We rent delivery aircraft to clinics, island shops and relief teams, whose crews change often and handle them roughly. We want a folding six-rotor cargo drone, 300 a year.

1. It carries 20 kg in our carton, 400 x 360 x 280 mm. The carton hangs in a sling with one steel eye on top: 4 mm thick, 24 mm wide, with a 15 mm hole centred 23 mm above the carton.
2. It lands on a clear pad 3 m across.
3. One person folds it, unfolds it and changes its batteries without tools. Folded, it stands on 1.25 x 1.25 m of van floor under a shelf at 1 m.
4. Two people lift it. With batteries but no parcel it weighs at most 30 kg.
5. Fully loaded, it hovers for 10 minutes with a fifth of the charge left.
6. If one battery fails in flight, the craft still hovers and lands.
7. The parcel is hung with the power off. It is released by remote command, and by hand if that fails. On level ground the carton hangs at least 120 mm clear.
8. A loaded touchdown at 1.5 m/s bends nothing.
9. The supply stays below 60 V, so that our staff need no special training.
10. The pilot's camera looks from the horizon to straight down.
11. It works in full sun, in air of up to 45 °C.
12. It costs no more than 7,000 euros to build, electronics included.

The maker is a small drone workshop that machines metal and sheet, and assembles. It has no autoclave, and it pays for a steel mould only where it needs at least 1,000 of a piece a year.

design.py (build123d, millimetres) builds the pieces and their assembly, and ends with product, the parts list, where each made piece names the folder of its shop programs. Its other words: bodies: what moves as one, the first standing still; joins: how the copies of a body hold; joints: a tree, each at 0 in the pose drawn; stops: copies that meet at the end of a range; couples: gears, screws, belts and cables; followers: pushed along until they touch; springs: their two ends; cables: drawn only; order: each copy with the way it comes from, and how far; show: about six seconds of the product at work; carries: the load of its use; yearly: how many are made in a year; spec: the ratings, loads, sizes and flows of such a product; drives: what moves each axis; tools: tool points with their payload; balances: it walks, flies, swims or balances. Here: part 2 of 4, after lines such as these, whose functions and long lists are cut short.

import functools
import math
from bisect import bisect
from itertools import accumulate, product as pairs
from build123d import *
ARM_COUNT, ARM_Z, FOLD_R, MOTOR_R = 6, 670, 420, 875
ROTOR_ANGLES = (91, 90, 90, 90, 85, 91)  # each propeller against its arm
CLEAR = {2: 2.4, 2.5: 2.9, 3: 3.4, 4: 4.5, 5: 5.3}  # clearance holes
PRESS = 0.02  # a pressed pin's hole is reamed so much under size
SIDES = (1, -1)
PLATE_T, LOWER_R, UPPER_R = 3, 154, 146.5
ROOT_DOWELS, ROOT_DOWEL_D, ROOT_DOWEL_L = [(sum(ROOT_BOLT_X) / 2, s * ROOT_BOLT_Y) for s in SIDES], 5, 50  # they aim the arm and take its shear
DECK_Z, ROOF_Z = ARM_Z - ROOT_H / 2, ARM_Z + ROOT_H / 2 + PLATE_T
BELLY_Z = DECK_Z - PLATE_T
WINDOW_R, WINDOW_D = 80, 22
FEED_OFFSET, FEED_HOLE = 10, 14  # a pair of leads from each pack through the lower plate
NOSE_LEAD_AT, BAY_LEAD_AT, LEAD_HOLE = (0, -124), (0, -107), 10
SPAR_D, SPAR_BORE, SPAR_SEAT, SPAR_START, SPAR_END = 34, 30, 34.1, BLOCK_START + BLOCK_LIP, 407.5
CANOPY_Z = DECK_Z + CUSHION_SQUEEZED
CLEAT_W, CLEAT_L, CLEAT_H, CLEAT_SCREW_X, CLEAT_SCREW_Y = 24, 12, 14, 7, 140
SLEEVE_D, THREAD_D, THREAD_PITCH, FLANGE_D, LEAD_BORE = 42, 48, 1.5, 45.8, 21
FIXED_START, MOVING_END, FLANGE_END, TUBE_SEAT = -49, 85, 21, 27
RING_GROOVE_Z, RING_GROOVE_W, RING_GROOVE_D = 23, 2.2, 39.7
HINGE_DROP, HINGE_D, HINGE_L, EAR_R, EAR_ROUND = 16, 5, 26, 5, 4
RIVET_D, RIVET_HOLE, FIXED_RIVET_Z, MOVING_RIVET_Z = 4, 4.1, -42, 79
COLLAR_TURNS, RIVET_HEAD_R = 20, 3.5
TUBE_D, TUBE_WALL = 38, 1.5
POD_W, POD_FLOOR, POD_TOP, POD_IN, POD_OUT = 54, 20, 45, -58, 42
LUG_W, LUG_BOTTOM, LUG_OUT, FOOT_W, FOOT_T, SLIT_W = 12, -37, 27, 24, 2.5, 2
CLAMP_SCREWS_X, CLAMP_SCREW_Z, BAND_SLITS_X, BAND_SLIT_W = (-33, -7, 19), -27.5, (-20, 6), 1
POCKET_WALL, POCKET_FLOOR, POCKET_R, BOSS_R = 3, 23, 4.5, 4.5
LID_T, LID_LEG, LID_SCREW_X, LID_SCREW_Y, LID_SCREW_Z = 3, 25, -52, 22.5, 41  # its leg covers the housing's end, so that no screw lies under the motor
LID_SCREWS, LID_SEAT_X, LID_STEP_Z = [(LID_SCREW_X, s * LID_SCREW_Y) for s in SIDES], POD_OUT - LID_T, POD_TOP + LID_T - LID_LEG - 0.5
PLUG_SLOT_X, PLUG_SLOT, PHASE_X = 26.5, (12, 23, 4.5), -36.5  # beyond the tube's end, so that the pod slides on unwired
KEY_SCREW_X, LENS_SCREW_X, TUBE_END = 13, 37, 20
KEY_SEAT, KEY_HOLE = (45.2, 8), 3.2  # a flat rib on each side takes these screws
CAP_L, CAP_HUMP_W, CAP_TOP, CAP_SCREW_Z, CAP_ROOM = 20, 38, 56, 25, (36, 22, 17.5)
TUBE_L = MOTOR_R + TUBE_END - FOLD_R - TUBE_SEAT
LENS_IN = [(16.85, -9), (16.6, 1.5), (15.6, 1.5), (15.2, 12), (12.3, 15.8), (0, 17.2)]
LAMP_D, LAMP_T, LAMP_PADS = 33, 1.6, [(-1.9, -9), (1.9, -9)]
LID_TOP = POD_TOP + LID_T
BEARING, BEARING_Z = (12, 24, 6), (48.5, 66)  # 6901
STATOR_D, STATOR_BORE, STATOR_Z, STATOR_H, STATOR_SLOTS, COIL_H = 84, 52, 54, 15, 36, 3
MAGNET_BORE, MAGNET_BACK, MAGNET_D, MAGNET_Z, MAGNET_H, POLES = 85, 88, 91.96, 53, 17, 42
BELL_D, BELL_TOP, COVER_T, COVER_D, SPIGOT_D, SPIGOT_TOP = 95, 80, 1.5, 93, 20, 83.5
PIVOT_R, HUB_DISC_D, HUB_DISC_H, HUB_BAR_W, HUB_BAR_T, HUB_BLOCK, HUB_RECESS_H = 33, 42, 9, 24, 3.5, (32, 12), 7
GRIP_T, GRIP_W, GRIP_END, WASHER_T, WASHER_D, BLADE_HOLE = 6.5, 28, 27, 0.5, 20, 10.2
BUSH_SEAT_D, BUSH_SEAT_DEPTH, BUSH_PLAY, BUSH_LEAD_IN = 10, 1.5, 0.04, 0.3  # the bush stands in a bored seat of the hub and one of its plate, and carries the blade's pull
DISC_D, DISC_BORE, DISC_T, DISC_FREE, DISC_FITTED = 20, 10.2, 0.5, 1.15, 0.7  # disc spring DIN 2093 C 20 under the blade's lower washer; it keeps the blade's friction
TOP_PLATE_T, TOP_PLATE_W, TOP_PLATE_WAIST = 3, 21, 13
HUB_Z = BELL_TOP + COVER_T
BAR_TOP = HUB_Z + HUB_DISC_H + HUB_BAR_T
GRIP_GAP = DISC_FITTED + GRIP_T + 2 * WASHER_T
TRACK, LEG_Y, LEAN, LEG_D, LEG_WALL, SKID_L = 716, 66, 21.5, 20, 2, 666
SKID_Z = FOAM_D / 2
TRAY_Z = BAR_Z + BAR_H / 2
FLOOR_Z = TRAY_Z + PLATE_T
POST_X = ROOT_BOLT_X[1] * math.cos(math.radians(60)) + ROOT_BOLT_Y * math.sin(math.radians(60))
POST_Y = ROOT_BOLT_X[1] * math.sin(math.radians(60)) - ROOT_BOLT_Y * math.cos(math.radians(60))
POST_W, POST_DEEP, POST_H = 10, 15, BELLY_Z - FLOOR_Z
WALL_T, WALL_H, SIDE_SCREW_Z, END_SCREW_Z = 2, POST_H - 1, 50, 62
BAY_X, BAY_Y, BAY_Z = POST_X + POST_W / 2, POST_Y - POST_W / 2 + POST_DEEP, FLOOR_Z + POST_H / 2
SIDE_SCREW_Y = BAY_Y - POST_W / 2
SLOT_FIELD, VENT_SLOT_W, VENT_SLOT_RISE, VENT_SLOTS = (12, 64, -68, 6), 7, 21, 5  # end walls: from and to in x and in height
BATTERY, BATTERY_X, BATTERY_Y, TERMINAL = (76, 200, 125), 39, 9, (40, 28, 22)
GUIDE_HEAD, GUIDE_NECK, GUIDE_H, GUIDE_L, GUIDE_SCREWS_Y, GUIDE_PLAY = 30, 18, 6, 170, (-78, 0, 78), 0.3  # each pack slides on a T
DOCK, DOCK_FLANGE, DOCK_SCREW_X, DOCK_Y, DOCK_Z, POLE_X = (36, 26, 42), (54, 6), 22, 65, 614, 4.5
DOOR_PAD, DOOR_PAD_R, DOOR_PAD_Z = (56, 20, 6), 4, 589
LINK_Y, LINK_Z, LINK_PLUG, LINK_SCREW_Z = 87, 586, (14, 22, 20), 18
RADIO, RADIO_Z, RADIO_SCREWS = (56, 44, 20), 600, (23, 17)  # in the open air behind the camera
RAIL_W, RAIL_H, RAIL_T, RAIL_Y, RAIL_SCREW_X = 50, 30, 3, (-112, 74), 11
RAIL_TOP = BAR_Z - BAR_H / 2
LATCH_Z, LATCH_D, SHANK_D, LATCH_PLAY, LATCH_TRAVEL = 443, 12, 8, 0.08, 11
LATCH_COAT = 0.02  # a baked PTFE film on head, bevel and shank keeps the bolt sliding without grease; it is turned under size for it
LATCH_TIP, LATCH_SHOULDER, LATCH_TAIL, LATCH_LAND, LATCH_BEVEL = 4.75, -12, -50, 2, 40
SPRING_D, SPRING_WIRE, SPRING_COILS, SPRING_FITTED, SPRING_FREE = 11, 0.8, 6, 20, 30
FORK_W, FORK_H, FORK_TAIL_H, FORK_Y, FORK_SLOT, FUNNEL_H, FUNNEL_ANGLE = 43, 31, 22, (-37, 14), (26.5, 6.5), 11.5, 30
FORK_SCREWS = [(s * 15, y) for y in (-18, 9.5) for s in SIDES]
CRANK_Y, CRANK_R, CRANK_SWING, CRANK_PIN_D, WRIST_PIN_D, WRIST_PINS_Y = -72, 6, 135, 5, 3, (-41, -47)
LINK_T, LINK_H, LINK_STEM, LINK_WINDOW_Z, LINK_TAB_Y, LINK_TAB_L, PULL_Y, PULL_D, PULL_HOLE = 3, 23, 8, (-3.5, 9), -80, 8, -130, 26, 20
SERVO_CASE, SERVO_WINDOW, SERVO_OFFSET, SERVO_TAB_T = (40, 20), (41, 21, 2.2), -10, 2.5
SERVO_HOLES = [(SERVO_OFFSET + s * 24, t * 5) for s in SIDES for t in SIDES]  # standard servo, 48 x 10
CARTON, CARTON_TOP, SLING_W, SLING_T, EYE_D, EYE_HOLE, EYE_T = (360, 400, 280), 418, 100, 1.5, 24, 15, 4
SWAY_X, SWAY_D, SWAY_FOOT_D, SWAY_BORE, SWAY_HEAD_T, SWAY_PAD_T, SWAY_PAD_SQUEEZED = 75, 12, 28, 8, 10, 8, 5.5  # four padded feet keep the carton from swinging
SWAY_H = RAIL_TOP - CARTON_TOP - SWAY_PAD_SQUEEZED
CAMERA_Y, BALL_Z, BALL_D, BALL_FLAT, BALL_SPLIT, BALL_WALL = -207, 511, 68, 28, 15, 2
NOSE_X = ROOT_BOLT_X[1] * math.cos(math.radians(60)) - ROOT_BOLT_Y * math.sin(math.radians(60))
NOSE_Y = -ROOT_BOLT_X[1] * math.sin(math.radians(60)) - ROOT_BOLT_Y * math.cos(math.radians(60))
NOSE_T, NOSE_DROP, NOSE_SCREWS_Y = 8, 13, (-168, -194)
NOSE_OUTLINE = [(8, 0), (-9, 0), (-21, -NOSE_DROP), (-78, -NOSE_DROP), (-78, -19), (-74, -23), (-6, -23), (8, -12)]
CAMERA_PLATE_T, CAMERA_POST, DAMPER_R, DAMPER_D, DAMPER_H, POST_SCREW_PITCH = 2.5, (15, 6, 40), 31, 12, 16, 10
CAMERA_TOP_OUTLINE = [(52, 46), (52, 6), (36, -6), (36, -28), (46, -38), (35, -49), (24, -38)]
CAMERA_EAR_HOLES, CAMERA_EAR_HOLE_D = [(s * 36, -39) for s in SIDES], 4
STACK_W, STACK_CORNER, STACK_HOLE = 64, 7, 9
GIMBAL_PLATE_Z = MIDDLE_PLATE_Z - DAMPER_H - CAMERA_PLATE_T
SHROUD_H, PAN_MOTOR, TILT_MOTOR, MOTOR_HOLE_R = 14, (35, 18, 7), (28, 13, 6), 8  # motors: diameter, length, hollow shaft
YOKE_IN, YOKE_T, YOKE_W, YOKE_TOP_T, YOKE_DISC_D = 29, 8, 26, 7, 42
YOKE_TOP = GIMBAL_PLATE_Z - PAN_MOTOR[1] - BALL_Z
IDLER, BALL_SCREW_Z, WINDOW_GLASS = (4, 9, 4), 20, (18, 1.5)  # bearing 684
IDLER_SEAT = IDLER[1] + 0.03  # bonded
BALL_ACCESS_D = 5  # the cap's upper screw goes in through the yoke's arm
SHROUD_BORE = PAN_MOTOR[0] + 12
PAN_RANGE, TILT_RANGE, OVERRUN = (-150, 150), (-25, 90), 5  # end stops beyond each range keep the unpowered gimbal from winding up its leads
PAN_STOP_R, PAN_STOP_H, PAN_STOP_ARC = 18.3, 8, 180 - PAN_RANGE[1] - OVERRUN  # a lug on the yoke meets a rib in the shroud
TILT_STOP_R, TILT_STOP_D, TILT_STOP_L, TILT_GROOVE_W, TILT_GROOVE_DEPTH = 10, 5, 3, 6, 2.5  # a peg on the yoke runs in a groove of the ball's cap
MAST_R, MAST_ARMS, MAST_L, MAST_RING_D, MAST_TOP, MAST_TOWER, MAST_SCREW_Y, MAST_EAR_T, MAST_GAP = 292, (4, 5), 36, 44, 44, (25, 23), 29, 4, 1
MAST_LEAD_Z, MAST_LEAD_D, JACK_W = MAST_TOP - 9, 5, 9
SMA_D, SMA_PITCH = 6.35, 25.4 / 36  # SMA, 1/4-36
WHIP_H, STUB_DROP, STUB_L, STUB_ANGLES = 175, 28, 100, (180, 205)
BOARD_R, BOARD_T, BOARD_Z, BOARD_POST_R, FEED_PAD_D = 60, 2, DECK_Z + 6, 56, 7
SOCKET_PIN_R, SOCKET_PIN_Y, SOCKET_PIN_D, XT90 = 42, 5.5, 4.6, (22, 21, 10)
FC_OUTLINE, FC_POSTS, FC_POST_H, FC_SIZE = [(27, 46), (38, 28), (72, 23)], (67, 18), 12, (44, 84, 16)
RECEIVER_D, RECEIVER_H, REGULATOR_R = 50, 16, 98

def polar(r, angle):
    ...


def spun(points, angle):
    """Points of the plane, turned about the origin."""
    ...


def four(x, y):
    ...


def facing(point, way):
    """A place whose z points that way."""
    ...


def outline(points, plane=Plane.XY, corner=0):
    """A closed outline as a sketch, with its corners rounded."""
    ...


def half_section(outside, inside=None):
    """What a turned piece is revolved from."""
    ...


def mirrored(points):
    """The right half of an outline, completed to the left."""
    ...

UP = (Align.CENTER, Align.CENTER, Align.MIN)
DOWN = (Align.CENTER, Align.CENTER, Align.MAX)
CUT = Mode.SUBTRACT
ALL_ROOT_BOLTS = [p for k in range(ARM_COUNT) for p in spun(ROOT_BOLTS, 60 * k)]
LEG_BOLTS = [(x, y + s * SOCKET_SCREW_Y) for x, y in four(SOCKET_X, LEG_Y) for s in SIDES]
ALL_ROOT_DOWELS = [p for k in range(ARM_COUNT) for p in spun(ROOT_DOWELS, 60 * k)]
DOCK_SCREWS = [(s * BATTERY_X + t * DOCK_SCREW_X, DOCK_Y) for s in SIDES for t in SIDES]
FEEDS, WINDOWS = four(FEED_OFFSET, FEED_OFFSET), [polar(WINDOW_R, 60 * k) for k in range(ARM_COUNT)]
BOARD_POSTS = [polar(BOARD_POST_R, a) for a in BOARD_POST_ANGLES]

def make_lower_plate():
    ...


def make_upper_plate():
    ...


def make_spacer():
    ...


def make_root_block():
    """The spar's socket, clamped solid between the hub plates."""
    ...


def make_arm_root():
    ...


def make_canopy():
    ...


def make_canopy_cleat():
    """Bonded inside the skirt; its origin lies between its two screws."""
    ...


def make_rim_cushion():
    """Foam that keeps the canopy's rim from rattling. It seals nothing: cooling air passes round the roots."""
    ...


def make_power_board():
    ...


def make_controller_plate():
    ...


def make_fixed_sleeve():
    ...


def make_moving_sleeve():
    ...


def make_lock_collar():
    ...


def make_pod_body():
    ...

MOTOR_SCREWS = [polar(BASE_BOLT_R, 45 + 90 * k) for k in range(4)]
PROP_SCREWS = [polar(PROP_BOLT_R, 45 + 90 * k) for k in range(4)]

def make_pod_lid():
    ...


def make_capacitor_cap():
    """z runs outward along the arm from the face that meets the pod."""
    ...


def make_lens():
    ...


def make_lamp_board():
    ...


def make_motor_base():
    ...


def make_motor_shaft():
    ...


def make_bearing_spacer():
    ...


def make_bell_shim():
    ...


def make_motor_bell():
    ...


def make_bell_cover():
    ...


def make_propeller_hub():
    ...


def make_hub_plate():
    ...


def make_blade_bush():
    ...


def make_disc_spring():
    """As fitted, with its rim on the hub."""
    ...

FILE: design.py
def make_door_pad():
    """Foam on the door presses a pack against its stop."""
    with BuildPart() as part:
        with BuildSketch():
            RectangleRounded(*DOOR_PAD[:2], DOOR_PAD_R)
        extrude(amount=DOOR_PAD[2])
    return part.part


def make_bay_post():
    """Its origin lies halfway up, on the line of its two end screws."""
    with BuildPart() as part:
        with Locations((0, (POST_DEEP - POST_W) / 2)):
            Box(POST_W, POST_DEEP, POST_H)
        with Locations([facing((0, 0, s * POST_H / 2), (0, 0, s)) for s in SIDES]):
            Hole(2, 12)
        with Locations([facing((0, SIDE_SCREW_Y - POST_Y, s * SIDE_SCREW_Z), (1, 0, 0)) for s in SIDES]):
            Hole(1.5)
        with Locations([facing((0, BAY_Y - POST_Y, s * END_SCREW_Z), (0, 1, 0)) for s in SIDES]):
            Hole(1.5, 8)
    return part.part


def make_side_wall():
    with BuildPart() as part:
        Box(2 * BAY_Y, WALL_H, WALL_T, align=UP)
        with Locations(four(SIDE_SCREW_Y, SIDE_SCREW_Z)):
            Hole(CLEAR[3] / 2)
    return part.part


def make_link_wall():
    """The side wall with the opening for the isolating plug."""
    with BuildPart() as part:
        add(make_side_wall())
        with BuildSketch():
            with Locations((-LINK_Y, LINK_Z - BAY_Z)):
                RectangleRounded(LINK_PLUG[0] + 1, LINK_PLUG[1] + 1, 2.5)
        extrude(amount=WALL_T, mode=CUT)
        with Locations([(-LINK_Y, LINK_Z - BAY_Z + s * LINK_SCREW_Z) for s in SIDES]):
            Hole(CLEAR[3] / 2)
    return part.part


def vent_slots():
    """The ends of the slots in an end wall; they rise outward at 45 degrees."""
    inner, outer, low, high = SLOT_FIELD
    starts = [high - VENT_SLOT_RISE * (k + 1) for k in range(VENT_SLOTS)]
    rises = [(z, max(low - z, 0), min(high - z, outer - inner)) for z in starts]
    return [[(s * (inner + t), z + t) for t in ends] for z, *ends in rises for s in SIDES]


def make_end_wall():
    """Front wall and door are alike; the radio's holes stay empty in the door."""
    with BuildPart() as part:
        Box(2 * (BAY_X + WALL_T), WALL_H, WALL_T, align=UP)
        with BuildSketch():  # the door passes the hub's nuts here
            with Locations([(s * NOSE_X, WALL_H / 2) for s in SIDES]):
                RectangleRounded(14, 16, 3)
        extrude(amount=WALL_T, mode=CUT)
        with BuildSketch():
            for a, b in vent_slots():
                SlotCenterPoint(((a[0] + b[0]) / 2, (a[1] + b[1]) / 2), b, VENT_SLOT_W)
        extrude(amount=WALL_T, mode=CUT)
        with Locations(four(POST_X, END_SCREW_Z) + [(x, RADIO_Z - BAY_Z + z) for x, z in four(*RADIO_SCREWS)]):
            Hole(CLEAR[3] / 2)
    return part.part


# ======== Cargo latch: the origins of rail, fork and pin lie on the pin's axis, under the centre of the craft

FORK_TOP = RAIL_TOP - RAIL_T - LATCH_Z
LINK_SLOT_W = LINK_T + 0.3


def tab_slot():
    """The link's tab runs in it, which keeps the bolt's bevel facing down."""
    with BuildSketch(Plane.XY.offset(FORK_TOP)) as sketch:
        with Locations((0, LINK_TAB_Y - LATCH_TRAVEL / 2)):
            SlotCenterToCenter(LINK_TAB_L + LATCH_TRAVEL, LINK_SLOT_W, rotation=90)
    return sketch.sketch


def make_latch_rail():
    top, back = RAIL_TOP - LATCH_Z, -RAIL_W / 2
    with BuildPart() as part:
        section = [(back, top), (-back, top), (-back, top - RAIL_T), (back + RAIL_T, top - RAIL_T), (back + RAIL_T, top - RAIL_H), (back, top - RAIL_H)]
        extrude(outline(section, Plane.XZ.offset(-RAIL_Y[0])), RAIL_Y[1] - RAIL_Y[0], dir=(0, 1, 0))
        with BuildSketch(Plane.YZ.offset(back)):
            with Locations((CRANK_Y + SERVO_OFFSET, 0)):
                RectangleRounded(*SERVO_WINDOW)
            with Locations([(CRANK_Y + x, y) for x, y in SERVO_HOLES]):
                Circle(CLEAR[3] / 2)
        extrude(amount=RAIL_T, mode=CUT)
        extrude(tab_slot(), RAIL_T, mode=CUT)
        with Locations(four(RAIL_SCREW_X, LEG_Y)):
            Hole(CLEAR[4] / 2)
        with Locations(FORK_SCREWS):
            Hole(CLEAR[3] / 2)
    return part.part


SPRING_SEAT_Y, FUNNEL_FLARE = LATCH_SHOULDER - SPRING_FITTED, FUNNEL_H * math.tan(math.radians(FUNNEL_ANGLE))


def make_latch_fork():
    """A funnel leads the eye into the slot, until it meets the rail with its hole before the bolt."""
    bottom = FORK_TOP - FORK_H
    with BuildPart() as part:
        with Locations((0, sum(FORK_Y) / 2, FORK_TOP)):
            Box(FORK_W, FORK_Y[1] - FORK_Y[0], FORK_H, align=DOWN)
        with Locations((0, FORK_Y[0], FORK_TOP - FORK_TAIL_H)):
            Box(FORK_W, -2 * (FORK_Y[0] + FORK_Y[1]), FORK_H, align=DOWN, mode=CUT)
        with BuildSketch(Plane.XY.offset(bottom)):
            SlotOverall(*FORK_SLOT)
        extrude(amount=FORK_H, mode=CUT)
        with BuildSketch(Plane.XY.offset(bottom)):
            SlotOverall(*(size + 2 * FUNNEL_FLARE for size in FORK_SLOT))
        extrude(amount=FUNNEL_H, taper=FUNNEL_ANGLE, mode=CUT)
        with Locations(facing((0, FORK_Y[1], 0), (0, 1, 0))):
            CounterBoreHole(SHANK_D / 2, LATCH_D / 2, FORK_Y[1] - SPRING_SEAT_Y)
        with Locations([(x, y, FORK_TOP) for x, y in FORK_SCREWS]):
            Hole(1.5, 8)
    return part.part


LATCH_R, SHANK_R = (LATCH_D - LATCH_PLAY) / 2 - LATCH_COAT, (SHANK_D - LATCH_PLAY) / 2 - LATCH_COAT
LATCH_OUT = [(SHANK_R - 0.3, LATCH_TAIL), (SHANK_R, LATCH_TAIL + 0.3), (SHANK_R, LATCH_SHOULDER), (LATCH_R, LATCH_SHOULDER), (LATCH_R, LATCH_TIP - 0.3), (LATCH_R - 0.3, LATCH_TIP)]


def make_latch_pin():
    """z runs along the bolt, and y points down."""
    with BuildPart() as part:
        revolve(half_section(LATCH_OUT), Axis.Z)
        with Locations(Pos(0, LATCH_LAND - LATCH_R, LATCH_TIP) * Rot(-LATCH_BEVEL, 0, 0)):
            Box(2 * LATCH_D, 3 * LATCH_D, LATCH_D, align=UP, mode=CUT)
        with Locations((0, 0, FORK_Y[0])):
            Box(LINK_SLOT_W, LATCH_D, 20, align=DOWN, mode=CUT)
        with Locations([facing((0, 0, y), (1, 0, 0)) for y in WRIST_PINS_Y]):
            Hole((WRIST_PIN_D - PRESS) / 2)
    return part.part


def make_latch_link():
    """Drawn flat, with x along the bolt. The crank pulls on the window's near edge, and the window's length lets the bolt slam or be drawn by the ring."""
    edge, (low, high), heel = CRANK_Y + CRANK_R - CRANK_PIN_D / 2, LINK_WINDOW_Z, LINK_TAB_Y - LINK_TAB_L / 2
    with BuildPart() as part:
        with BuildSketch():
            with Locations(((heel + FORK_Y[0]) / 2, 0)):
                Rectangle(FORK_Y[0] - heel, LINK_H)
            with Locations((LINK_TAB_Y, 0)):
                Rectangle(LINK_TAB_L, FORK_TOP + RAIL_T - 0.5, align=(Align.CENTER, Align.MIN))
            with Locations(((PULL_Y + heel) / 2, 0)):
                Rectangle(heel - PULL_Y, LINK_STEM)
            with Locations((PULL_Y, 0)):
                Circle(PULL_D / 2)
                Circle(PULL_HOLE / 2, mode=CUT)
            with Locations((edge, (low + high) / 2)):
                RectangleRounded(CRANK_PIN_D + LATCH_TRAVEL, high - low, 1, align=(Align.MIN, Align.CENTER), mode=CUT)
        extrude(amount=LINK_T)
        with Locations([(y, 0) for y in WRIST_PINS_Y]):
            Hole((WRIST_PIN_D + 0.1) / 2)
    return part.part


def make_latch_spring():
    return make_ring(SPRING_D - 2 * SPRING_WIRE, SPRING_D, SPRING_FITTED)


SWAY_OUT = [(SWAY_FOOT_D / 2, 0), (SWAY_FOOT_D / 2, 2), (SWAY_D / 2, 6), (SWAY_D / 2, SWAY_H - 0.5), (SWAY_D / 2 - 0.5, SWAY_H)]


def make_sway_foot():
    with BuildPart() as part:
        revolve(half_section(SWAY_OUT), Axis.Z)
        with Locations(facing((0, 0, 0), (0, 0, -1))):
            CounterBoreHole(CLEAR[4] / 2, SWAY_BORE / 2, SWAY_H - SWAY_HEAD_T)
    return part.part


def make_sway_pad():
    return make_ring(SWAY_BORE, SWAY_FOOT_D, SWAY_PAD_T)


# ======== Camera: the origins lie on the pan axis

DAMPERS = [polar(DAMPER_R, 45 + 90 * k) for k in range(4)]
POST_SCREWS = [p for k in range(4) for p in spun([(DAMPER_R, s * POST_SCREW_PITCH / 2) for s in SIDES], 45 + 90 * k)]
NOSE_SCREWS = [(s * NOSE_X, y - CAMERA_Y) for y in NOSE_SCREWS_Y for s in SIDES]


def make_nose_rail():
    """Drawn flat, with its origin at the root bolt that holds it."""
    with BuildPart() as part:
        extrude(outline(NOSE_OUTLINE, corner=1.5), NOSE_T / 2, both=True)
        with Locations(facing((0, 0, 0), (0, 1, 0))):
            Hole(2, 10)
        with Locations([facing((y - NOSE_Y, 0, 0), (0, 1, 0)) for y in NOSE_SCREWS_Y]):
            Hole(1.5)
    return part.part


def make_camera_top_plate():
    with BuildPart() as part:
        extrude(outline(mirrored(CAMERA_TOP_OUTLINE), corner=4), CAMERA_PLATE_T)
        with Locations(POST_SCREWS + NOSE_SCREWS):
            Hole(CLEAR[3] / 2)
        with Locations(CAMERA_EAR_HOLES):
            Hole(CAMERA_EAR_HOLE_D / 2)
    return part.part


def stack_outline(inset=0):
    half, cut = STACK_W / 2 - inset, STACK_W / 2 - inset - STACK_CORNER
    return outline(mirrored([(cut, half), (half, cut), (half, -cut), (cut, -half)]), corner=3)


def make_gimbal_plate():
    with BuildPart() as part:
        extrude(stack_outline(), CAMERA_PLATE_T)
        Hole(STACK_HOLE / 2)
        with Locations(DAMPERS):
            Hole(CLEAR[3] / 2)
        with Locations([(0, s * MOTOR_HOLE_R) for s in SIDES]):
            Hole(CLEAR[2.5] / 2)
    return part.part


def make_camera_post():
    width, thick, height = CAMERA_POST
    with BuildPart() as part:
        Box(thick, width, height, align=UP)
        with Locations([(0, s * POST_SCREW_PITCH / 2, height) for s in SIDES] + [facing((0, 0, 0), (0, 0, -1))]):
            Hole(1.5, 8)
    return part.part


def pan_stop_section(outer, low, high, heading):
    """What a pan stop is revolved from, so that its middle lies at that heading."""
    return outline([(PAN_STOP_R, low), (outer, low), (outer, high), (PAN_STOP_R, high)], Plane.XZ.rotated((0, 0, heading - PAN_STOP_ARC / 2)))


def make_pan_shroud():
    with BuildPart() as part:
        extrude(stack_outline(2), -SHROUD_H)
        extrude(stack_outline().moved(Pos(0, 0, -SHROUD_H)), CAMERA_PLATE_T)
        Hole(SHROUD_BORE / 2)
        revolve(pan_stop_section(SHROUD_BORE / 2 + 1, -SHROUD_H, 0, 270), Axis.Z, PAN_STOP_ARC)
        with Locations([facing((x, y, -SHROUD_H), (0, 0, -1)) for x, y in DAMPERS]):
            CounterBoreHole(CLEAR[3] / 2, 3.1, SHROUD_H - 7.5)
    return part.part

def make_camera_yoke():
    """Its origin is the centre of the ball."""
    outer, under = YOKE_IN + YOKE_T, YOKE_TOP - YOKE_TOP_T
    with BuildPart() as part:
        with BuildSketch(Plane.XZ) as front:
            with Locations((0, YOKE_TOP)):
                Rectangle(2 * outer, YOKE_TOP + YOKE_W / 2, align=(Align.CENTER, Align.MAX))
            fillet(front.vertices().group_by(Axis.Y)[-1], 16)
            with Locations((0, under)):
                RectangleRounded(2 * YOKE_IN, 2 * YOKE_TOP, 9, align=(Align.CENTER, Align.MAX), mode=CUT)
        extrude(amount=YOKE_W / 2, both=True)
        with BuildSketch(Plane.YZ):
            with Locations((0, YOKE_TOP)):
                SlotCenterToCenter(2 * YOKE_TOP, YOKE_W, rotation=90)
        extrude(amount=outer, both=True, mode=Mode.INTERSECT)
        with Locations((0, 0, under)):
            Cylinder(YOKE_DISC_D / 2, YOKE_TOP_T, align=UP)
        revolve(pan_stop_section(YOKE_DISC_D / 2, YOKE_TOP, YOKE_TOP + PAN_STOP_H, 90), Axis.Z, PAN_STOP_ARC)
        with Locations(facing((YOKE_IN, 0, TILT_STOP_R), (-1, 0, 0))):
            Cylinder(TILT_STOP_D / 2, TILT_STOP_L, align=UP)
        with BuildSketch(Plane.XZ) as way:  # the camera lead's groove
            with Locations((-outer + 2, -3)):
                Rectangle(outer, YOKE_TOP + 1.5, align=(Align.MIN, Align.MIN))
            fillet(way.vertices().group_by(Axis.X)[0].sort_by(Axis.Y)[-1], 14)
        extrude(amount=2, both=True, mode=CUT)
        with Locations((0, 0, under)):
            Cylinder(PAN_MOTOR[2] / 2, YOKE_TOP_T, align=UP, mode=CUT)
        with Locations([facing((0, s * MOTOR_HOLE_R, under), (0, 0, -1)) for s in SIDES]):
            CounterBoreHole(CLEAR[2.5] / 2, 2.6, 2, YOKE_TOP_T)
        with Locations([facing((-outer, s * MOTOR_HOLE_R, 0), (-1, 0, 0)) for s in SIDES]):
            CounterBoreHole(CLEAR[2.5] / 2, 2.6, YOKE_T - 5, YOKE_T)
        with Locations(facing((outer, 0, 0), (1, 0, 0))):
            Hole(IDLER[0] / 2 + 0.1, YOKE_T)
        with Locations(facing((outer, 0, BALL_SCREW_Z), (1, 0, 0))):
            Hole(BALL_ACCESS_D / 2, YOKE_T)
    return part.part


BULKHEAD_X = TILT_MOTOR[1] - YOKE_IN
WINDOW_Y = -math.sqrt((BALL_D / 2) ** 2 - (WINDOW_GLASS[0] / 2 + 1) ** 2) + WINDOW_GLASS[1]


def ball_shell():
    """The whole ball: z runs along the tilt axis, x is down and the lens looks along -y."""
    with BuildPart() as part:
        Sphere(BALL_D / 2)
        Box(BALL_D, BALL_D, 2 * BALL_FLAT, mode=Mode.INTERSECT)
        with BuildPart(mode=CUT):
            Sphere(BALL_D / 2 - BALL_WALL)
            with Locations((0, 0, BULKHEAD_X + 3)):
                Box(BALL_D, BALL_D, BALL_FLAT - IDLER[2] - 1.5 - BULKHEAD_X - 3, align=UP, mode=Mode.INTERSECT)
        with Locations([(s * BALL_SCREW_Z, 0, BULKHEAD_X) for s in SIDES]):
            Cylinder(3, BALL_FLAT - IDLER[2] - BULKHEAD_X - 1, align=UP)
    return part.part


def make_ball_body():
    with BuildPart() as part:
        add(ball_shell())
        split(bisect_by=Plane.XY.offset(BALL_SPLIT), keep=Keep.BOTTOM)
        with Locations((0, 0, BULKHEAD_X)):
            Cylinder(TILT_MOTOR[0] / 2 + 1, BALL_D, align=DOWN, mode=CUT)
        Cylinder(TILT_MOTOR[2] / 2, BALL_D, align=DOWN, mode=CUT)
        with Locations([(0, s * MOTOR_HOLE_R, BULKHEAD_X + 3) for s in SIDES]):
            CounterBoreHole(CLEAR[2.5] / 2, 2.6, 1.5, 3)
        with Locations([(s * BALL_SCREW_Z, 0, BALL_SPLIT) for s in SIDES]):
            Hole(0.9, 9)
        with Locations(facing((0, WINDOW_Y, 0), (0, -1, 0))):
            Cylinder(WINDOW_GLASS[0] / 2 + 3, 2, align=DOWN)
            Cylinder(WINDOW_GLASS[0] / 2 + 0.2, 5, align=UP, mode=CUT)
            Cylinder(WINDOW_GLASS[0] / 2 - 3, 8, mode=CUT)
    return part.part


def make_ball_cap():
    with BuildPart() as part:
        add(ball_shell())
        split(bisect_by=Plane.XY.offset(BALL_SPLIT))
        with Locations((0, 0, BALL_FLAT)):
            CounterBoreHole(IDLER[1] / 2 - 1, IDLER_SEAT / 2, IDLER[2], 10)
        with Locations([(s * BALL_SCREW_Z, 0, BALL_FLAT) for s in SIDES]):
            CounterBoreHole(1.25, 2.3, BALL_FLAT - BALL_SPLIT - 3.5, BALL_FLAT - BALL_SPLIT)
        with BuildSketch(Plane.XY.offset(BALL_FLAT)):
            with BuildLine(mode=Mode.PRIVATE):
                track = CenterArc((0, 0), TILT_STOP_R, 180 - TILT_RANGE[1] - OVERRUN, TILT_RANGE[1] - TILT_RANGE[0] + 2 * OVERRUN)
            SlotArc(track, TILT_GROOVE_W)
        extrude(amount=-TILT_GROOVE_DEPTH, mode=CUT)
    return part.part


def antenna_clamp_room(reach):
    """The seat on the root, and the hollow of the tower."""
    with BuildPart() as part:
        with BuildSketch(Plane.YZ):
            Circle(TUBE_D / 2 + 0.05)
        extrude(amount=reach, both=True)
        with BuildSketch():
            RectangleRounded(MAST_TOWER[0] - 6, MAST_TOWER[1] - 6, 2)
        extrude(amount=MAST_TOP - 5, taper=1)
        Box(JACK_W + 0.2, JACK_W + 0.2, MAST_TOP - 3, align=UP)  # keeps the jack from turning
    return part.part


def antenna_clamp_blank():
    """One half, as moulded; two alike close round a root, and two screws across the gap between them squeeze it."""
    with BuildPart() as part:
        with BuildSketch(Plane.YZ):
            Circle(MAST_RING_D / 2)
        extrude(amount=MAST_L / 2, both=True)
        with BuildSketch():
            Rectangle(MAST_L, 2 * MAST_RING_D)
        extrude(amount=MAST_RING_D, taper=1, mode=Mode.INTERSECT)
        with BuildSketch():
            SlotCenterToCenter(2 * MAST_SCREW_Y, 12, rotation=90)
        extrude(amount=MAST_GAP / 2 + MAST_EAR_T, taper=1)
        with BuildSketch():
            RectangleRounded(*MAST_TOWER, 4.5)
        extrude(amount=MAST_TOP, taper=1)
        chamfer(part.edges().group_by(Axis.Z)[-1], 1.5)
        split(bisect_by=Plane.XY.offset(MAST_GAP / 2))
        add(antenna_clamp_room(MAST_L), mode=CUT)
        Hole(3.3)
        with Locations([(0, s * MAST_SCREW_Y) for s in SIDES]):
            Hole(CLEAR[3] / 2)
    return part.part


def make_antenna_clamp():
    with BuildPart() as part:
        add(antenna_clamp_blank())
        with Locations(facing((0, 0, MAST_LEAD_Z), (-1, 0, 0))):
            Cylinder(MAST_LEAD_D / 2, MAST_L, align=UP, mode=CUT)
    return part.part

# ======== Bought parts

HEADS = {"ISO4762": {2.5: (4.5, 2.5, 2), 3: (5.5, 3, 2.5), 4: (7, 4, 3), 5: (8.5, 5, 4)}, "ISO7380": {2.5: (4.7, 1.4, 1.5), 3: (5.7, 1.65, 2), 4: (7.6, 2.2, 2.5), 5: (9.5, 2.75, 3)}}
PLUG_GRIP = 0.04  # sprung contacts
LOCK_NUTS = {3: (5.5, 2.4, 4), 4: (7, 3.2, 5), 5: (8, 4.7, 6.2)}


@functools.cache
def make_screw(standard, d, length):
    across, high, key = HEADS[standard][d]
    crown = [(across / 2, 0.9 * high), (0.45 * across, high)] if standard == "ISO4762" else [(across / 2, 0.15 * high), (0.45 * across, 0.4 * high), (0.2 * across + 0.3, high)]
    with BuildPart() as part:
        revolve(half_section([(0.38 * d, -length), (d / 2, 0.12 * d - length), (d / 2, 0), (across / 2, 0), *crown]), Axis.Z)
        with BuildSketch(Plane.XY.offset(high)):
            RegularPolygon(key / 2, 6, major_radius=False)
        extrude(amount=-0.55 * high, mode=CUT)
    return part.part


def cap_screw(d, length):
    return make_screw("ISO4762", d, length)


def button_screw(d, length):
    return make_screw("ISO7380", d, length)


@functools.cache
def make_lock_nut(d):
    flats, metal, high = LOCK_NUTS[d]
    with BuildPart() as part:
        with BuildSketch():
            RegularPolygon(flats / 2, 6, major_radius=False)
        extrude(amount=metal)
        with Locations((0, 0, metal)):
            Cone(0.47 * flats, 0.4 * flats, high - metal, align=UP)
        Hole(d / 2)
    return part.part


def make_ring(bore, outside, high):
    """Washers, spacers and the rings of bearings."""
    with BuildPart() as part:
        Cylinder(outside / 2, high, align=UP)
        if bore:
            Hole(bore / 2)
    return part.part


def make_headed(d, length, across, high):
    """Thumb screws and tapping screws."""
    with BuildPart() as part:
        revolve(half_section([(0.3 * d, -length), (d / 2, 0.4 * d - length), (d / 2, 0), (across / 2, 0), (across / 2, 0.6 * high), (0.35 * across, high)]), Axis.Z)
    return part.part


def make_rivet(grip):
    # a blind rivet, set from outside the tube
    with BuildPart() as part:
        revolve(half_section([(1.2, -grip - 2.2), (2.7, -grip - 1.3), (RIVET_HEAD_R, -grip), (RIVET_D / 2, -grip), (RIVET_D / 2, 0), (RIVET_HEAD_R, 0), (2.7, 1.3), (1.2, 2.2)]), Axis.Z)
    return part.part


def make_dowel(d, length):
    with BuildPart() as part:
        Cylinder(d / 2, length, align=UP)
        chamfer(part.edges().filter_by(GeomType.CIRCLE), d / 10)
    return part.part


def make_o_ring():
    with BuildPart() as part:
        Torus(39 / 2 + 0.75, 0.75)
    return part.part


def make_standoff(length):
    with BuildPart() as part:
        with BuildSketch():
            RegularPolygon(2.75, 6, major_radius=False)
        extrude(amount=length)
        Hole(1.5)
    return part.part


def make_grommet(hole, bore):
    with BuildPart() as part:
        r = hole / 2
        revolve(half_section([(r + 1, -1), (r + 1, 0), (r, 0), (r, PLATE_T), (r + 1, PLATE_T), (r + 1, PLATE_T + 1)], [(bore / 2, -1), (bore / 2, PLATE_T + 1)]), Axis.Z)
    return part.part


def make_carbon_tube(d, bore, length, holes):
    """Bought to length; its cross holes (place, direction, size) are drilled through those of the fitting that it sits in."""
    with BuildPart() as part:
        Cylinder(d / 2, length, align=UP)
        Hole(bore / 2)
        for z, direction, size in holes:
            with Locations(facing((0, 0, z), direction)):
                Hole(size / 2)
    return part.part


def make_root_spar():
    return make_carbon_tube(SPAR_D, SPAR_BORE, SPAR_END - SPAR_START, [(FOLD_R + FIXED_RIVET_Z - SPAR_START, (0, 1, 0), RIVET_HOLE)])


def make_arm_tube():
    return make_carbon_tube(TUBE_D, TUBE_D - 2 * TUBE_WALL, TUBE_L, [(MOVING_RIVET_Z - TUBE_SEAT, (0, 1, 0), RIVET_HOLE), (TUBE_L - TUBE_END + KEY_SCREW_X, (1, 0, 0), KEY_HOLE)])


def make_module(width, length, height):
    """A cased electronic unit."""
    with BuildPart() as part:
        with BuildSketch():
            RectangleRounded(width, length, 3)
        extrude(amount=height)
        chamfer(part.edges().group_by(Axis.Z)[-1], 1)
    return part.part


def make_satellite_receiver():
    with BuildPart() as part:
        Cylinder(RECEIVER_D / 2, RECEIVER_H, align=UP)
        fillet(part.edges().group_by(Axis.Z)[-1], 5)
    return part.part


def make_radio():
    """z points away from the wall; a fan is sunk in its fins."""
    width, height, deep = RADIO
    fin_h, fan_r = 8, 13
    with BuildPart() as part:
        with BuildSketch():
            RectangleRounded(width, height, 3)
        extrude(amount=deep - fin_h)
        with BuildSketch(Plane.XY.offset(deep - fin_h)):
            with GridLocations(4.8, 0, 11, 1):
                Rectangle(1.2, height)
            Circle(fan_r, mode=CUT)
            Circle(5)
            with PolarLocations(8, 7):
                Rectangle(8, 0.8, rotation=25)
        extrude(amount=fin_h)
        with Locations([facing((x, y, 0), (0, 0, -1)) for x, y in four(*RADIO_SCREWS)]):
            Hole(1.5, 6)
    return part.part


def make_power_socket():
    """XT90 for a board; its origin lies between its pins."""
    length, width, height = XT90
    with BuildPart() as part:
        with Locations((length / 2 - 4, 0)):
            Box(length, width, height, align=UP)
        with Locations((length - 4, 0, 1)):
            Box(20, width - 2, height - 2, align=UP, mode=CUT)
        with Locations([(0, s * SOCKET_PIN_Y) for s in SIDES]):
            Cylinder(SOCKET_PIN_D / 2 - 0.1, BOARD_T + 1, align=DOWN)
    return part.part


def make_power_plug():
    _, width, height = XT90
    with BuildPart() as part:
        with Locations((-5, 0, 1)):
            Box(10, width - 2 + PLUG_GRIP, height - 2, align=UP)
        with Locations((7, 0)):
            Box(14, width, height, align=UP)
    return part.part


def plug_nose(grip=0):
    """The section of the battery connector's nose; two cut corners key it."""
    return mirrored([(14 + grip / 2, -6), (14 + grip / 2, 2), (10, 6)])


def make_battery():
    """Its origin lies on the middle of its guide."""
    _, length, height = BATTERY
    with BuildPart() as part:
        with Locations((0, BATTERY_Y)):
            Box(*BATTERY, align=UP)
        fillet(part.edges().filter_by(Axis.Y), 3)
        with Locations((0, DOCK_Y + (DOCK[1] + TERMINAL[1]) / 2, height)):
            Box(*TERMINAL, align=UP)
        extrude(outline(plug_nose(), Plane.XZ).moved(Pos(0, DOCK_Y + DOCK[1] / 2, DOCK_Z - FLOOR_Z)), 15, dir=(0, 1, 0), mode=CUT)
        neck, head, lip = GUIDE_NECK / 2 + GUIDE_PLAY, GUIDE_HEAD / 2 + GUIDE_PLAY, GUIDE_H / 2 - GUIDE_PLAY
        slot = mirrored([(neck, 0), (neck, lip), (head, lip), (head, GUIDE_H + GUIDE_PLAY)])
        extrude(outline(slot, Plane.XZ.offset(-GUIDE_L / 2)), length, dir=(0, -1, 0), mode=CUT)
        with BuildSketch(Plane.XZ.offset(-BATTERY_Y - length / 2)):  # the grip
            with Locations((0, height / 2)):
                RectangleRounded(56, 24, 6)
        extrude(amount=14, mode=CUT)
    return part.part


def make_battery_plug():
    """It hangs under the hub, and the pack slides onto its nose."""
    with BuildPart() as part:
        Box(*DOCK, align=DOWN)
        Box(DOCK_FLANGE[0], DOCK[1], DOCK_FLANGE[1], align=DOWN)
        extrude(outline(plug_nose(PLUG_GRIP), Plane.XZ).moved(Pos(0, DOCK[1] / 2, DOCK_Z - BELLY_Z)), 14, dir=(0, 1, 0))
        chamfer(part.faces().sort_by(Axis.Y)[-1].edges(), 1.5)
        with Locations([(s * DOCK_SCREW_X, 0) for s in SIDES]):
            Hole(2, DOCK_FLANGE[1])
    return part.part


def make_band(width, height, thick, wide):
    """A closed strap round a block of that width and height."""
    with BuildPart() as part:
        with BuildSketch(Plane.XZ):
            RectangleRounded(width + 2 * thick, height + 2 * thick, thick)
            Rectangle(width, height, mode=CUT)
        extrude(amount=wide / 2, both=True)
    return part.part


def make_link_socket():
    """z points out of the bay; its flange is screwed to the inside of the wall."""
    width, height, _ = LINK_PLUG
    with BuildPart() as part:
        Box(width + 6, height + 6, 11.5, align=DOWN)
        Box(width, 2 * LINK_SCREW_Z + 8, 5, align=DOWN)
        with Locations([(0, s * 5.5) for s in SIDES]):
            Hole(2, 10)
        with Locations([(0, s * LINK_SCREW_Z) for s in SIDES]):
            Hole(1.5)
    return part.part


def make_link_plug():
    width, height, length = LINK_PLUG
    with BuildPart() as part:
        with BuildSketch():
            RectangleRounded(width, height, 3)
        extrude(amount=length)
        fillet(part.edges().group_by(Axis.Z)[-1], 2.5)
        with Locations([(0, s * 5.5) for s in SIDES]):
            Cylinder((4 + PLUG_GRIP) / 2, 10, align=DOWN)
    return part.part


ESC_X, ESC_W, ESC_H = (-44, 34), 34, 9
POD_PLUG_X, POD_PLUG, PHASE_PLUG_AT, PHASE_PLUG = 25.5, (9, 20, 15), (-14, -9.4), (12, 15, 7)


def keyed(width, length):
    """The section of a small plug's nose; two cut corners key it."""
    return mirrored([(length / 2, -width / 2), (length / 2, 0), (length / 2 - width / 2, width / 2)])


def make_speed_controller():
    with BuildPart() as part:
        with BuildSketch():
            with Locations((sum(ESC_X) / 2, 0)):
                RectangleRounded(ESC_X[1] - ESC_X[0], ESC_W, 2)
        extrude(amount=ESC_H)
        with BuildSketch(Plane.YZ.offset(ESC_X[0] + 2)):
            with Locations([(s * 8.3, 10) for s in SIDES]):
                Circle(8)
        extrude(amount=-31)
        extrude(outline(spun(keyed(POD_PLUG[0] - 3, POD_PLUG[1] - 4), 90)).moved(Pos(POD_PLUG_X, 0)), 6, mode=CUT)
        with Locations((PHASE_PLUG_AT[0] - 4, PHASE_PLUG_AT[1], ESC_H)):
            Box(8, *PHASE_PLUG[1:], align=UP)
        extrude(outline(keyed(PHASE_PLUG[2] - 3, PHASE_PLUG[1] - 3), Plane.YZ).moved(Pos(*PHASE_PLUG_AT, ESC_H + PHASE_PLUG[2] / 2)), -6, mode=CUT)
    return part.part


def make_pod_plug():
    """Slim enough to be drawn through the fold on the end of the arm's leads; its origin lies on the socket's face."""
    width, length, height = POD_PLUG
    with BuildPart() as part:
        with BuildSketch():
            SlotOverall(length, width, rotation=90)
        extrude(amount=-height)
        extrude(outline(spun(keyed(width - 3 + PLUG_GRIP, length - 4), 90)), 5.5)
    return part.part


def make_phase_plug():
    """Its origin lies on the socket's face."""
    length, width, height = PHASE_PLUG
    with BuildPart() as part:
        with Locations((length / 2, 0)):
            Box(*PHASE_PLUG)
        extrude(outline(keyed(height - 3 + PLUG_GRIP, width - 3), Plane.YZ), -5.5)
    return part.part


def make_stator():
    back, shoe = STATOR_BORE / 2 + 4, STATOR_D / 2 - 1.5
    with BuildPart() as part:
        with BuildSketch():
            Circle(STATOR_D / 2)
            with PolarLocations(STATOR_D / 2, STATOR_SLOTS, start_angle=180 / STATOR_SLOTS):
                Rectangle(4, 1.6, mode=CUT)
            Circle(shoe, mode=CUT)
            Circle(back)
            Circle(STATOR_BORE / 2, mode=CUT)
            with PolarLocations((back + shoe) / 2, STATOR_SLOTS):
                Rectangle(shoe - back + 1, 2.4)
        extrude(amount=STATOR_H)
        with BuildSketch(Plane.XY.offset(-COIL_H)):
            with PolarLocations((back + shoe) / 2, STATOR_SLOTS):
                Rectangle(shoe - back - 1.5, 4.8)
        extrude(amount=STATOR_H + 2 * COIL_H)
    return part.part


def make_magnet_ring():
    with BuildPart() as part:
        with BuildSketch():
            Circle(MAGNET_D / 2)
            Circle(MAGNET_BACK / 2, mode=CUT)
            with PolarLocations(MAGNET_BORE / 2 + 0.9, POLES):
                Rectangle(1.8, 5.4)
        extrude(amount=MAGNET_H)
    return part.part


def make_servo_case():
    """z runs along the shaft from the face of the mounting tabs."""
    with BuildPart() as part:
        with BuildSketch(Plane.XY.offset(-29)):
            with Locations((SERVO_OFFSET, 0)):
                RectangleRounded(*SERVO_CASE, 2)
        extrude(amount=39)
        with Locations((SERVO_OFFSET, 0)):
            Box(54, 18, SERVO_TAB_T, align=DOWN)
        with Locations(SERVO_HOLES):
            Hole(CLEAR[3] / 2)
        with Locations((0, 0, 10)):
            Hole(3.05, 6)
    return part.part


HORN_FACE, CRANK_THREAD, CRANK_PIN_L, CRANK_HEAD = 17.7, (4, 4), 4, (8, 3)


def make_servo_horn():
    with BuildPart() as part:
        with Locations((0, 0, 4)):
            Cylinder(3, 9, align=UP)
        with BuildSketch(Plane.XY.offset(13)):
            Circle(5.5)
            with Locations((CRANK_R / 2, 0)):
                SlotCenterToCenter(CRANK_R, 9)
        extrude(amount=HORN_FACE - 13)
        with Locations((CRANK_R, 0)):
            Hole(CRANK_THREAD[0] / 2)
    return part.part


def make_crank_pin():
    """A shoulder screw; its origin lies where the shoulder seats."""
    (d, length), (across, high) = CRANK_THREAD, CRANK_HEAD
    with BuildPart() as part:
        revolve(half_section([(d / 2, -length), (d / 2, 0), (CRANK_PIN_D / 2, 0), (CRANK_PIN_D / 2, CRANK_PIN_L), (across / 2, CRANK_PIN_L), (across / 2, CRANK_PIN_L + high)]), Axis.Z)
        with BuildSketch(Plane.XY.offset(CRANK_PIN_L + high)):
            RegularPolygon(1.25, 6, major_radius=False)
        extrude(amount=-2, mode=CUT)
    return part.part


MOTOR_HOLES = [(0, s * MOTOR_HOLE_R) for s in SIDES]


def make_gimbal_stator(d, length, bore):
    """Its mounting face lies on z = 0, and the rotor above it."""
    with BuildPart() as part:
        Cylinder(d / 2, 5, align=UP)
        Cylinder(bore / 2 + 2, length - 4.5, align=UP)
        Hole(bore / 2)
        with Locations([facing((x, y, 0), (0, 0, -1)) for x, y in MOTOR_HOLES]):
            Hole(1.25, 4.5)
    return part.part


def make_gimbal_rotor(d, length, bore):
    with BuildPart() as part:
        with Locations((0, 0, 5.05)):
            Cylinder(d / 2, length - 5.05, align=UP)
        Cylinder(bore / 2 + 2.05, length - 4.45, align=UP, mode=CUT)
        Hole(bore / 2)
        with Locations([(x, y, length) for x, y in MOTOR_HOLES]):
            Hole(1.25, 5)
    return part.part


def make_damper():
    with BuildPart() as part:
        r = DAMPER_D / 2
        revolve(half_section([(r, 0), (r, 3), (r - 1.5, 6), (r - 1.5, DAMPER_H - 6), (r, DAMPER_H - 3), (r, DAMPER_H), (1.5, DAMPER_H), (1.5, DAMPER_H + 8)]), Axis.Z)
        Cylinder(1.5, 7, align=UP, mode=CUT)
    return part.part


def make_camera_module():
    with BuildPart() as part:
        with Locations((0, 4, 0)):
            Box(26, 20, 26)
        with Locations(facing((0, -6, 0), (0, -1, 0))):
            Cylinder(7, 21, align=UP)
    return part.part


def make_antenna_jack():
    """Its shoulder lies on z = 0."""
    with BuildPart() as part:
        Box(JACK_W, JACK_W, 10, align=DOWN)
        Cylinder(SMA_D / 2, 11, align=UP)
    return part.part


def make_jack_nut():
    with BuildPart() as part:
        with BuildSketch():
            RegularPolygon(5, 6, major_radius=False)
        extrude(amount=3)
        Hole(SMA_D / 2)
    return part.part


def make_whip_antenna():
    with BuildPart() as part:
        Cylinder(5, 18, align=UP)
        for z, thick, wide in ((18, 9, 14), (WHIP_H - 40, 7, 13), (WHIP_H - 1, 4, 10)):
            with BuildSketch(Plane.XY.offset(z)):
                Ellipse(thick / 2, wide / 2)
        loft(ruled=True)
        Cylinder(SMA_D / 2, 5.5, align=UP, mode=CUT)
    return part.part


def make_folded_antenna():
    with BuildPart() as part:
        Cylinder(5, STUB_DROP + 3, align=UP)
        with Locations(facing((0, 0, STUB_DROP - 1.5), (1, 0, 0))):
            Cone(4.2, 3, STUB_L, align=UP)
        Cylinder(SMA_D / 2, 5.5, align=UP, mode=CUT)
    return part.part


def make_carton():
    with BuildPart() as part:
        Box(*CARTON)
        fillet(part.edges(), 3)
        Box(*(size - 8 for size in CARTON), mode=CUT)
    return part.part


def make_sling():
    with BuildPart() as part:
        add(make_band(CARTON[0], CARTON[2], SLING_T, SLING_W))
        add(make_band(CARTON[1], CARTON[2], SLING_T, SLING_W), rotation=(0, 0, 90))
    return part.part


def make_sling_eye():
    rise = LATCH_Z + LATCH_R - EYE_HOLE / 2 - CARTON_TOP - SLING_T
    with BuildPart() as part:
        with BuildSketch(Plane.XZ):
            with Locations((0, rise)):
                Circle(EYE_D / 2)
            Rectangle(EYE_D, rise, align=(Align.CENTER, Align.MIN))
        extrude(amount=EYE_T / 2, both=True)
        fillet(part.edges().filter_by(Plane.XZ).filter_by(lambda edge: edge.center().Z > 1), 1.5)
        with Locations(facing((0, 0, rise), (0, 1, 0))):
            Hole(EYE_HOLE / 2)
        with BuildSketch():
            RectangleRounded(70, 40, 8)
        extrude(amount=2)
    return part.part


# ======== Places

X, Y, Z = (1, 0, 0), (0, 1, 0), (0, 0, 1)
BELOW = (0, 0, -1)
ARMS = [Pos(0, 0, ARM_Z) * Rot(0, 0, 60 * k) for k in range(ARM_COUNT)]
ALONG = Location(Plane.YZ)
FOLDS = [arm * Pos(FOLD_R, 0, 0) * ALONG for arm in ARMS]
PODS = [arm * Pos(MOTOR_R, 0, 0) for arm in ARMS]
ROTORS = [pod * Rot(0, 0, angle) for pod, angle in zip(PODS, ROTOR_ANGLES)]
PIVOTS = [rotor * Rot(0, 0, half) * Pos(PIVOT_R, 0, BAR_TOP) for rotor in ROTORS for half in (0, 180)]
SKIDS = [Rot(0, 0, half) * Pos(TRACK / 2, 0, SKID_Z) * Rot(0, -LEAN, 0) for half in (0, 180)]
LEGS = [skid * Pos(0, s * LEG_Y, 0) for skid in SKIDS for s in SIDES]
LATCH = Pos(0, 0, LATCH_Z) * Rot(0, 0, 180)  # servo and release ring lie aft, under the door
SERVO = LATCH * Pos(RAIL_T + SERVO_TAB_T - RAIL_W / 2, CRANK_Y, 0) * ALONG
CAMERA = Pos(0, CAMERA_Y, 0)
BALL = Pos(0, CAMERA_Y, BALL_Z) * Location(Plane(origin=(0, 0, 0), x_dir=BELOW, z_dir=X))
PAN_PLACE = CAMERA * Pos(0, 0, GIMBAL_PLATE_Z) * Rot(0, 180, 0)
MASTS = [ARMS[k] * Pos(MAST_R, 0, 0) * Rot(flip, 0, 0) for k in MAST_ARMS for flip in (0, 180)]
LINK_PLACE = Location(Plane(origin=(-BAY_X, LINK_Y, LINK_Z), x_dir=(0, -1, 0), z_dir=(-1, 0, 0)))
RADIO_PLACE = Pos(0, -BAY_Y - WALL_T, RADIO_Z) * Location(Plane.XZ)
SWAY_FEET = four(SWAY_X, LEG_Y)
FC_Z = ROOF_Z + FC_POST_H + PLATE_T
PHASE_PLUG_Z = POCKET_FLOOR + ESC_H + PHASE_PLUG[2] / 2
PARCEL = Pos(0, 0, CARTON_TOP - CARTON[2] / 2)
# The root bolts that go into the bay's posts and the nose rails need no nut.
TAPPED_BOLTS = four(POST_X, POST_Y) + [(s * NOSE_X, NOSE_Y) for s in SIDES]
NUT_BOLTS = [p for p in ALL_ROOT_BOLTS if all(math.dist(p, q) > 1 for q in TAPPED_BOLTS)]
FIXED_GRIP, MOVING_GRIP, LEG_GRIP = 6.5, 3.9, 5.9


def level(points, z, way=Z):
    return [facing((x, y, z), way) for x, y in points]


def copies(part, places, within=(Location(),)):
    """A copy at each place, within each of those frames."""
    return [frame * place * part for frame in within for place in places]


if __name__ == "__main__":
    spacer, gimbal_plate, end_wall = make_spacer(), make_gimbal_plate(), make_end_wall()
    assembly = Compound(children=[
        Pos(0, 0, BELLY_Z) * make_lower_plate(),  # Lower plate-1
        Pos(0, 0, ROOF_Z - PLATE_T) * make_upper_plate(),  # Upper plate-1
        *copies(make_root_block(), ARMS),  # Root block
        *copies(make_dowel(ROOT_DOWEL_D, ROOT_DOWEL_L), level(ALL_ROOT_DOWELS, BELLY_Z)),  # Root dowel
        *copies(make_root_spar(), [Pos(SPAR_START, 0, 0) * ALONG], ARMS),  # Root spar
        *copies(make_arm_root(), ARMS),  # Arm root
        *copies(spacer, level(LEG_BOLTS, DECK_Z)),  # Spacer
        *copies(cap_screw(4, 55), level(NUT_BOLTS + TAPPED_BOLTS + LEG_BOLTS, ROOF_Z)),  # Hub bolt
        *copies(make_lock_nut(4), level(NUT_BOLTS, BELLY_Z, BELOW)),  # Hub nut
        Pos(0, 0, CANOPY_Z) * make_canopy(),  # Canopy-1
        *copies(make_canopy_cleat(), [Rot(0, 0, half) * Pos(0, CLEAT_SCREW_Y, DECK_Z) for half in (0, 180)]),  # Canopy cleat
        *copies(button_screw(3, 8), level(four(CLEAT_SCREW_X, CLEAT_SCREW_Y), BELLY_Z, BELOW)),  # Canopy screw
        *copies(make_rim_cushion(), [Pos(0, 0, DECK_Z) * Rot(0, 0, 30 + 60 * k) for k in range(ARM_COUNT)]),  # Rim cushion
        *copies(make_grommet(FEED_HOLE, 10), level(FEEDS, BELLY_Z)),  # Grommet
        *copies(make_grommet(WINDOW_D, 18), level(WINDOWS, ROOF_Z - PLATE_T)),  # Window grommet
        *copies(make_grommet(LEAD_HOLE, 7), [pod * Pos(PHASE_X, 0, POD_TOP) for pod in PODS] + level([NOSE_LEAD_AT, BAY_LEAD_AT], BELLY_Z)
                + [Pos(*NOSE_LEAD_AT, ROOF_Z - PLATE_T), Pos(*BAY_LEAD_AT, TRAY_Z)]),  # Lead grommet
        *copies(make_battery_plug(), level([(s * BATTERY_X, DOCK_Y) for s in SIDES], BELLY_Z)),  # Battery plug
        *copies(button_screw(4, 8), level(DOCK_SCREWS, DECK_Z)),  # Dock screw
        Pos(0, 0, BOARD_Z) * make_power_board(),  # Power board-1
        *copies(make_ring(3.2, 6, BOARD_Z - DECK_Z), level(BOARD_POSTS, DECK_Z)),  # Board post
        *copies(button_screw(3, 16), level(BOARD_POSTS, BOARD_Z + BOARD_T)),  # Board screw
        *copies(make_lock_nut(3), level(BOARD_POSTS, BELLY_Z, BELOW)),  # Board nut
        *copies(make_power_socket(), [Pos(SOCKET_PIN_R, 0, BOARD_Z + BOARD_T - ARM_Z)], ARMS),  # Power socket
        *copies(make_power_plug(), [Pos(SOCKET_PIN_R + XT90[0] - 4, 0, BOARD_Z + BOARD_T - ARM_Z)], ARMS),  # Power plug
        *copies(make_standoff(FC_POST_H), level(four(*FC_POSTS), ROOF_Z)),  # Controller post
        *copies(button_screw(3, 8), level(four(*FC_POSTS), FC_Z) + level(four(*FC_POSTS), ROOF_Z - PLATE_T, BELOW)),  # Controller screw
        Pos(0, 0, ROOF_Z + FC_POST_H) * make_controller_plate(),  # Controller plate-1
        Pos(0, 0, FC_Z) * make_module(*FC_SIZE),  # Flight controller-1
        Pos(0, 0, FC_Z + FC_SIZE[2]) * make_satellite_receiver(),  # Satellite receiver-1
        RADIO_PLACE * make_radio(),  # Radio-1
        *copies(button_screw(3, 6), level(four(*RADIO_SCREWS), -WALL_T, BELOW), [RADIO_PLACE]),  # Radio screw
        Rot(0, 0, 30) * Pos(REGULATOR_R, 0, ROOF_Z) * make_module(42, 25, 12),  # Regulator 5 V-1
        Rot(0, 0, 150) * Pos(REGULATOR_R, 0, ROOF_Z) * make_module(42, 25, 12),  # Regulator 12 V-1

        *copies(make_fixed_sleeve(), FOLDS),  # Fixed sleeve
        *copies(make_moving_sleeve(), FOLDS),  # Moving sleeve
        *copies(make_lock_collar(), FOLDS),  # Lock collar
        *copies(make_o_ring(), [Pos(0, 0, RING_GROOVE_Z + RING_GROOVE_W / 2)], FOLDS),  # Collar ring
        *copies(make_dowel(HINGE_D, HINGE_L), [facing((-HINGE_L / 2, -HINGE_DROP, 0), X)], FOLDS),  # Hinge pin

        *copies(make_rivet(FIXED_GRIP), [facing((0, s * SLEEVE_D / 2, FIXED_RIVET_Z), (0, s, 0)) for s in SIDES], FOLDS),  # Root rivet
        *copies(make_rivet(MOVING_GRIP), [facing((0, s * SLEEVE_D / 2, MOVING_RIVET_Z), (0, s, 0)) for s in SIDES], FOLDS),  # Tube rivet
        *copies(make_arm_tube(), [Pos(0, 0, TUBE_SEAT)], FOLDS),  # Arm tube

        *copies(make_pod_body(), PODS),  # Pod body
        *copies(cap_screw(3, 18), [facing((x, LUG_W / 2, CLAMP_SCREW_Z), Y) for x in CLAMP_SCREWS_X], PODS),  # Clamp screw
        *copies(make_lock_nut(3), [facing((x, -LUG_W / 2, CLAMP_SCREW_Z), (0, -1, 0)) for x in CLAMP_SCREWS_X], PODS),  # Clamp nut
        *copies(button_screw(3, 6), [facing((x, s * KEY_SEAT[0] / 2, 0), (0, s, 0)) for x in (KEY_SCREW_X, LENS_SCREW_X) for s in SIDES], PODS),  # Key screw
        *copies(make_speed_controller(), [Pos(0, 0, POCKET_FLOOR)], PODS),  # Speed controller
        *copies(make_pod_plug(), [Pos(POD_PLUG_X, 0, POCKET_FLOOR)], PODS),  # Pod plug
        *copies(make_phase_plug(), [Pos(*PHASE_PLUG_AT, PHASE_PLUG_Z)], PODS),  # Phase plug
        *copies(make_capacitor_cap(), [Pos(POD_IN, 0, 0) * ALONG], PODS),  # Capacitor cap
        *copies(button_screw(3, 25), [facing((POD_IN - CAP_L, y, CAP_SCREW_Z), (-1, 0, 0)) for _, y in LID_SCREWS], PODS),  # Cap screw
        *copies(make_pod_lid(), [Pos(0, 0, POD_TOP)], PODS),  # Pod lid
        *copies(button_screw(3, 8), level(LID_SCREWS, LID_TOP) + [facing((POD_OUT, y, LID_SCREW_Z), X) for _, y in LID_SCREWS], PODS),  # Lid screw
        *copies(make_lens(), [Pos(POD_OUT, 0, 0) * ALONG], PODS),  # Lens
        *copies(make_lamp_board(), [Pos(POD_OUT + LENS_IN[1][1] - LAMP_T, 0, 0) * ALONG], PODS),  # Lamp board
        *copies(make_motor_base(), PODS),  # Motor base
        *copies(button_screw(4, 10), level(MOTOR_SCREWS, POD_TOP, BELOW), PODS),  # Motor screw
        *copies(make_stator(), [Pos(0, 0, STATOR_Z)], PODS),  # Stator
        *copies(make_ring(16.4, *BEARING[1:]), [Pos(0, 0, z) for z in BEARING_Z], PODS),  # Bearing outer ring
        *copies(make_ring(BEARING[0], 15.8, BEARING[2]), [Pos(0, 0, z) for z in BEARING_Z], ROTORS),  # Bearing inner ring
        *copies(make_motor_shaft(), ROTORS),  # Motor shaft
        *copies(make_bearing_spacer(), [Pos(0, 0, BEARING_Z[0] + BEARING[2])], ROTORS),  # Bearing spacer
        *copies(make_bell_shim(), [Pos(0, 0, BEARING_Z[1] + BEARING[2])], ROTORS),  # Bell shim
        *copies(make_motor_bell(), ROTORS),  # Motor bell
        *copies(make_magnet_ring(), [Pos(0, 0, MAGNET_Z)], ROTORS),  # Magnet ring
        *copies(make_ring(5.3, 15, 1.2), [Pos(0, 0, SPIGOT_TOP)], ROTORS),  # Shaft washer
        *copies(button_screw(5, 10), [Pos(0, 0, SPIGOT_TOP + 1.2)], ROTORS),  # Shaft screw
        *copies(make_bell_cover(), [Pos(0, 0, BELL_TOP)], ROTORS),  # Bell cover
        *copies(make_propeller_hub(), [Pos(0, 0, HUB_Z)], ROTORS),  # Propeller hub
        *copies(button_screw(4, 20), level(PROP_SCREWS, BAR_TOP), ROTORS),  # Propeller screw
        *copies(make_hub_plate(), [Pos(0, 0, BAR_TOP + GRIP_GAP)], ROTORS),  # Hub plate
        *copies(make_blade_bush(), [Pos(0, 0, -BUSH_SEAT_DEPTH)], PIVOTS),  # Blade bush
        *copies(make_disc_spring(), PIVOTS),  # Disc spring
        *copies(make_ring(BLADE_HOLE, WASHER_D, WASHER_T), [Pos(0, 0, z) for z in (DISC_FITTED, GRIP_GAP - WASHER_T)], PIVOTS),  # Blade washer
        *copies(cap_screw(5, 22), [Pos(0, 0, GRIP_GAP + TOP_PLATE_T)], PIVOTS),  # Blade bolt
        *copies(make_lock_nut(5), [facing((0, 0, -HUB_BAR_T), BELOW)], PIVOTS),  # Blade nut
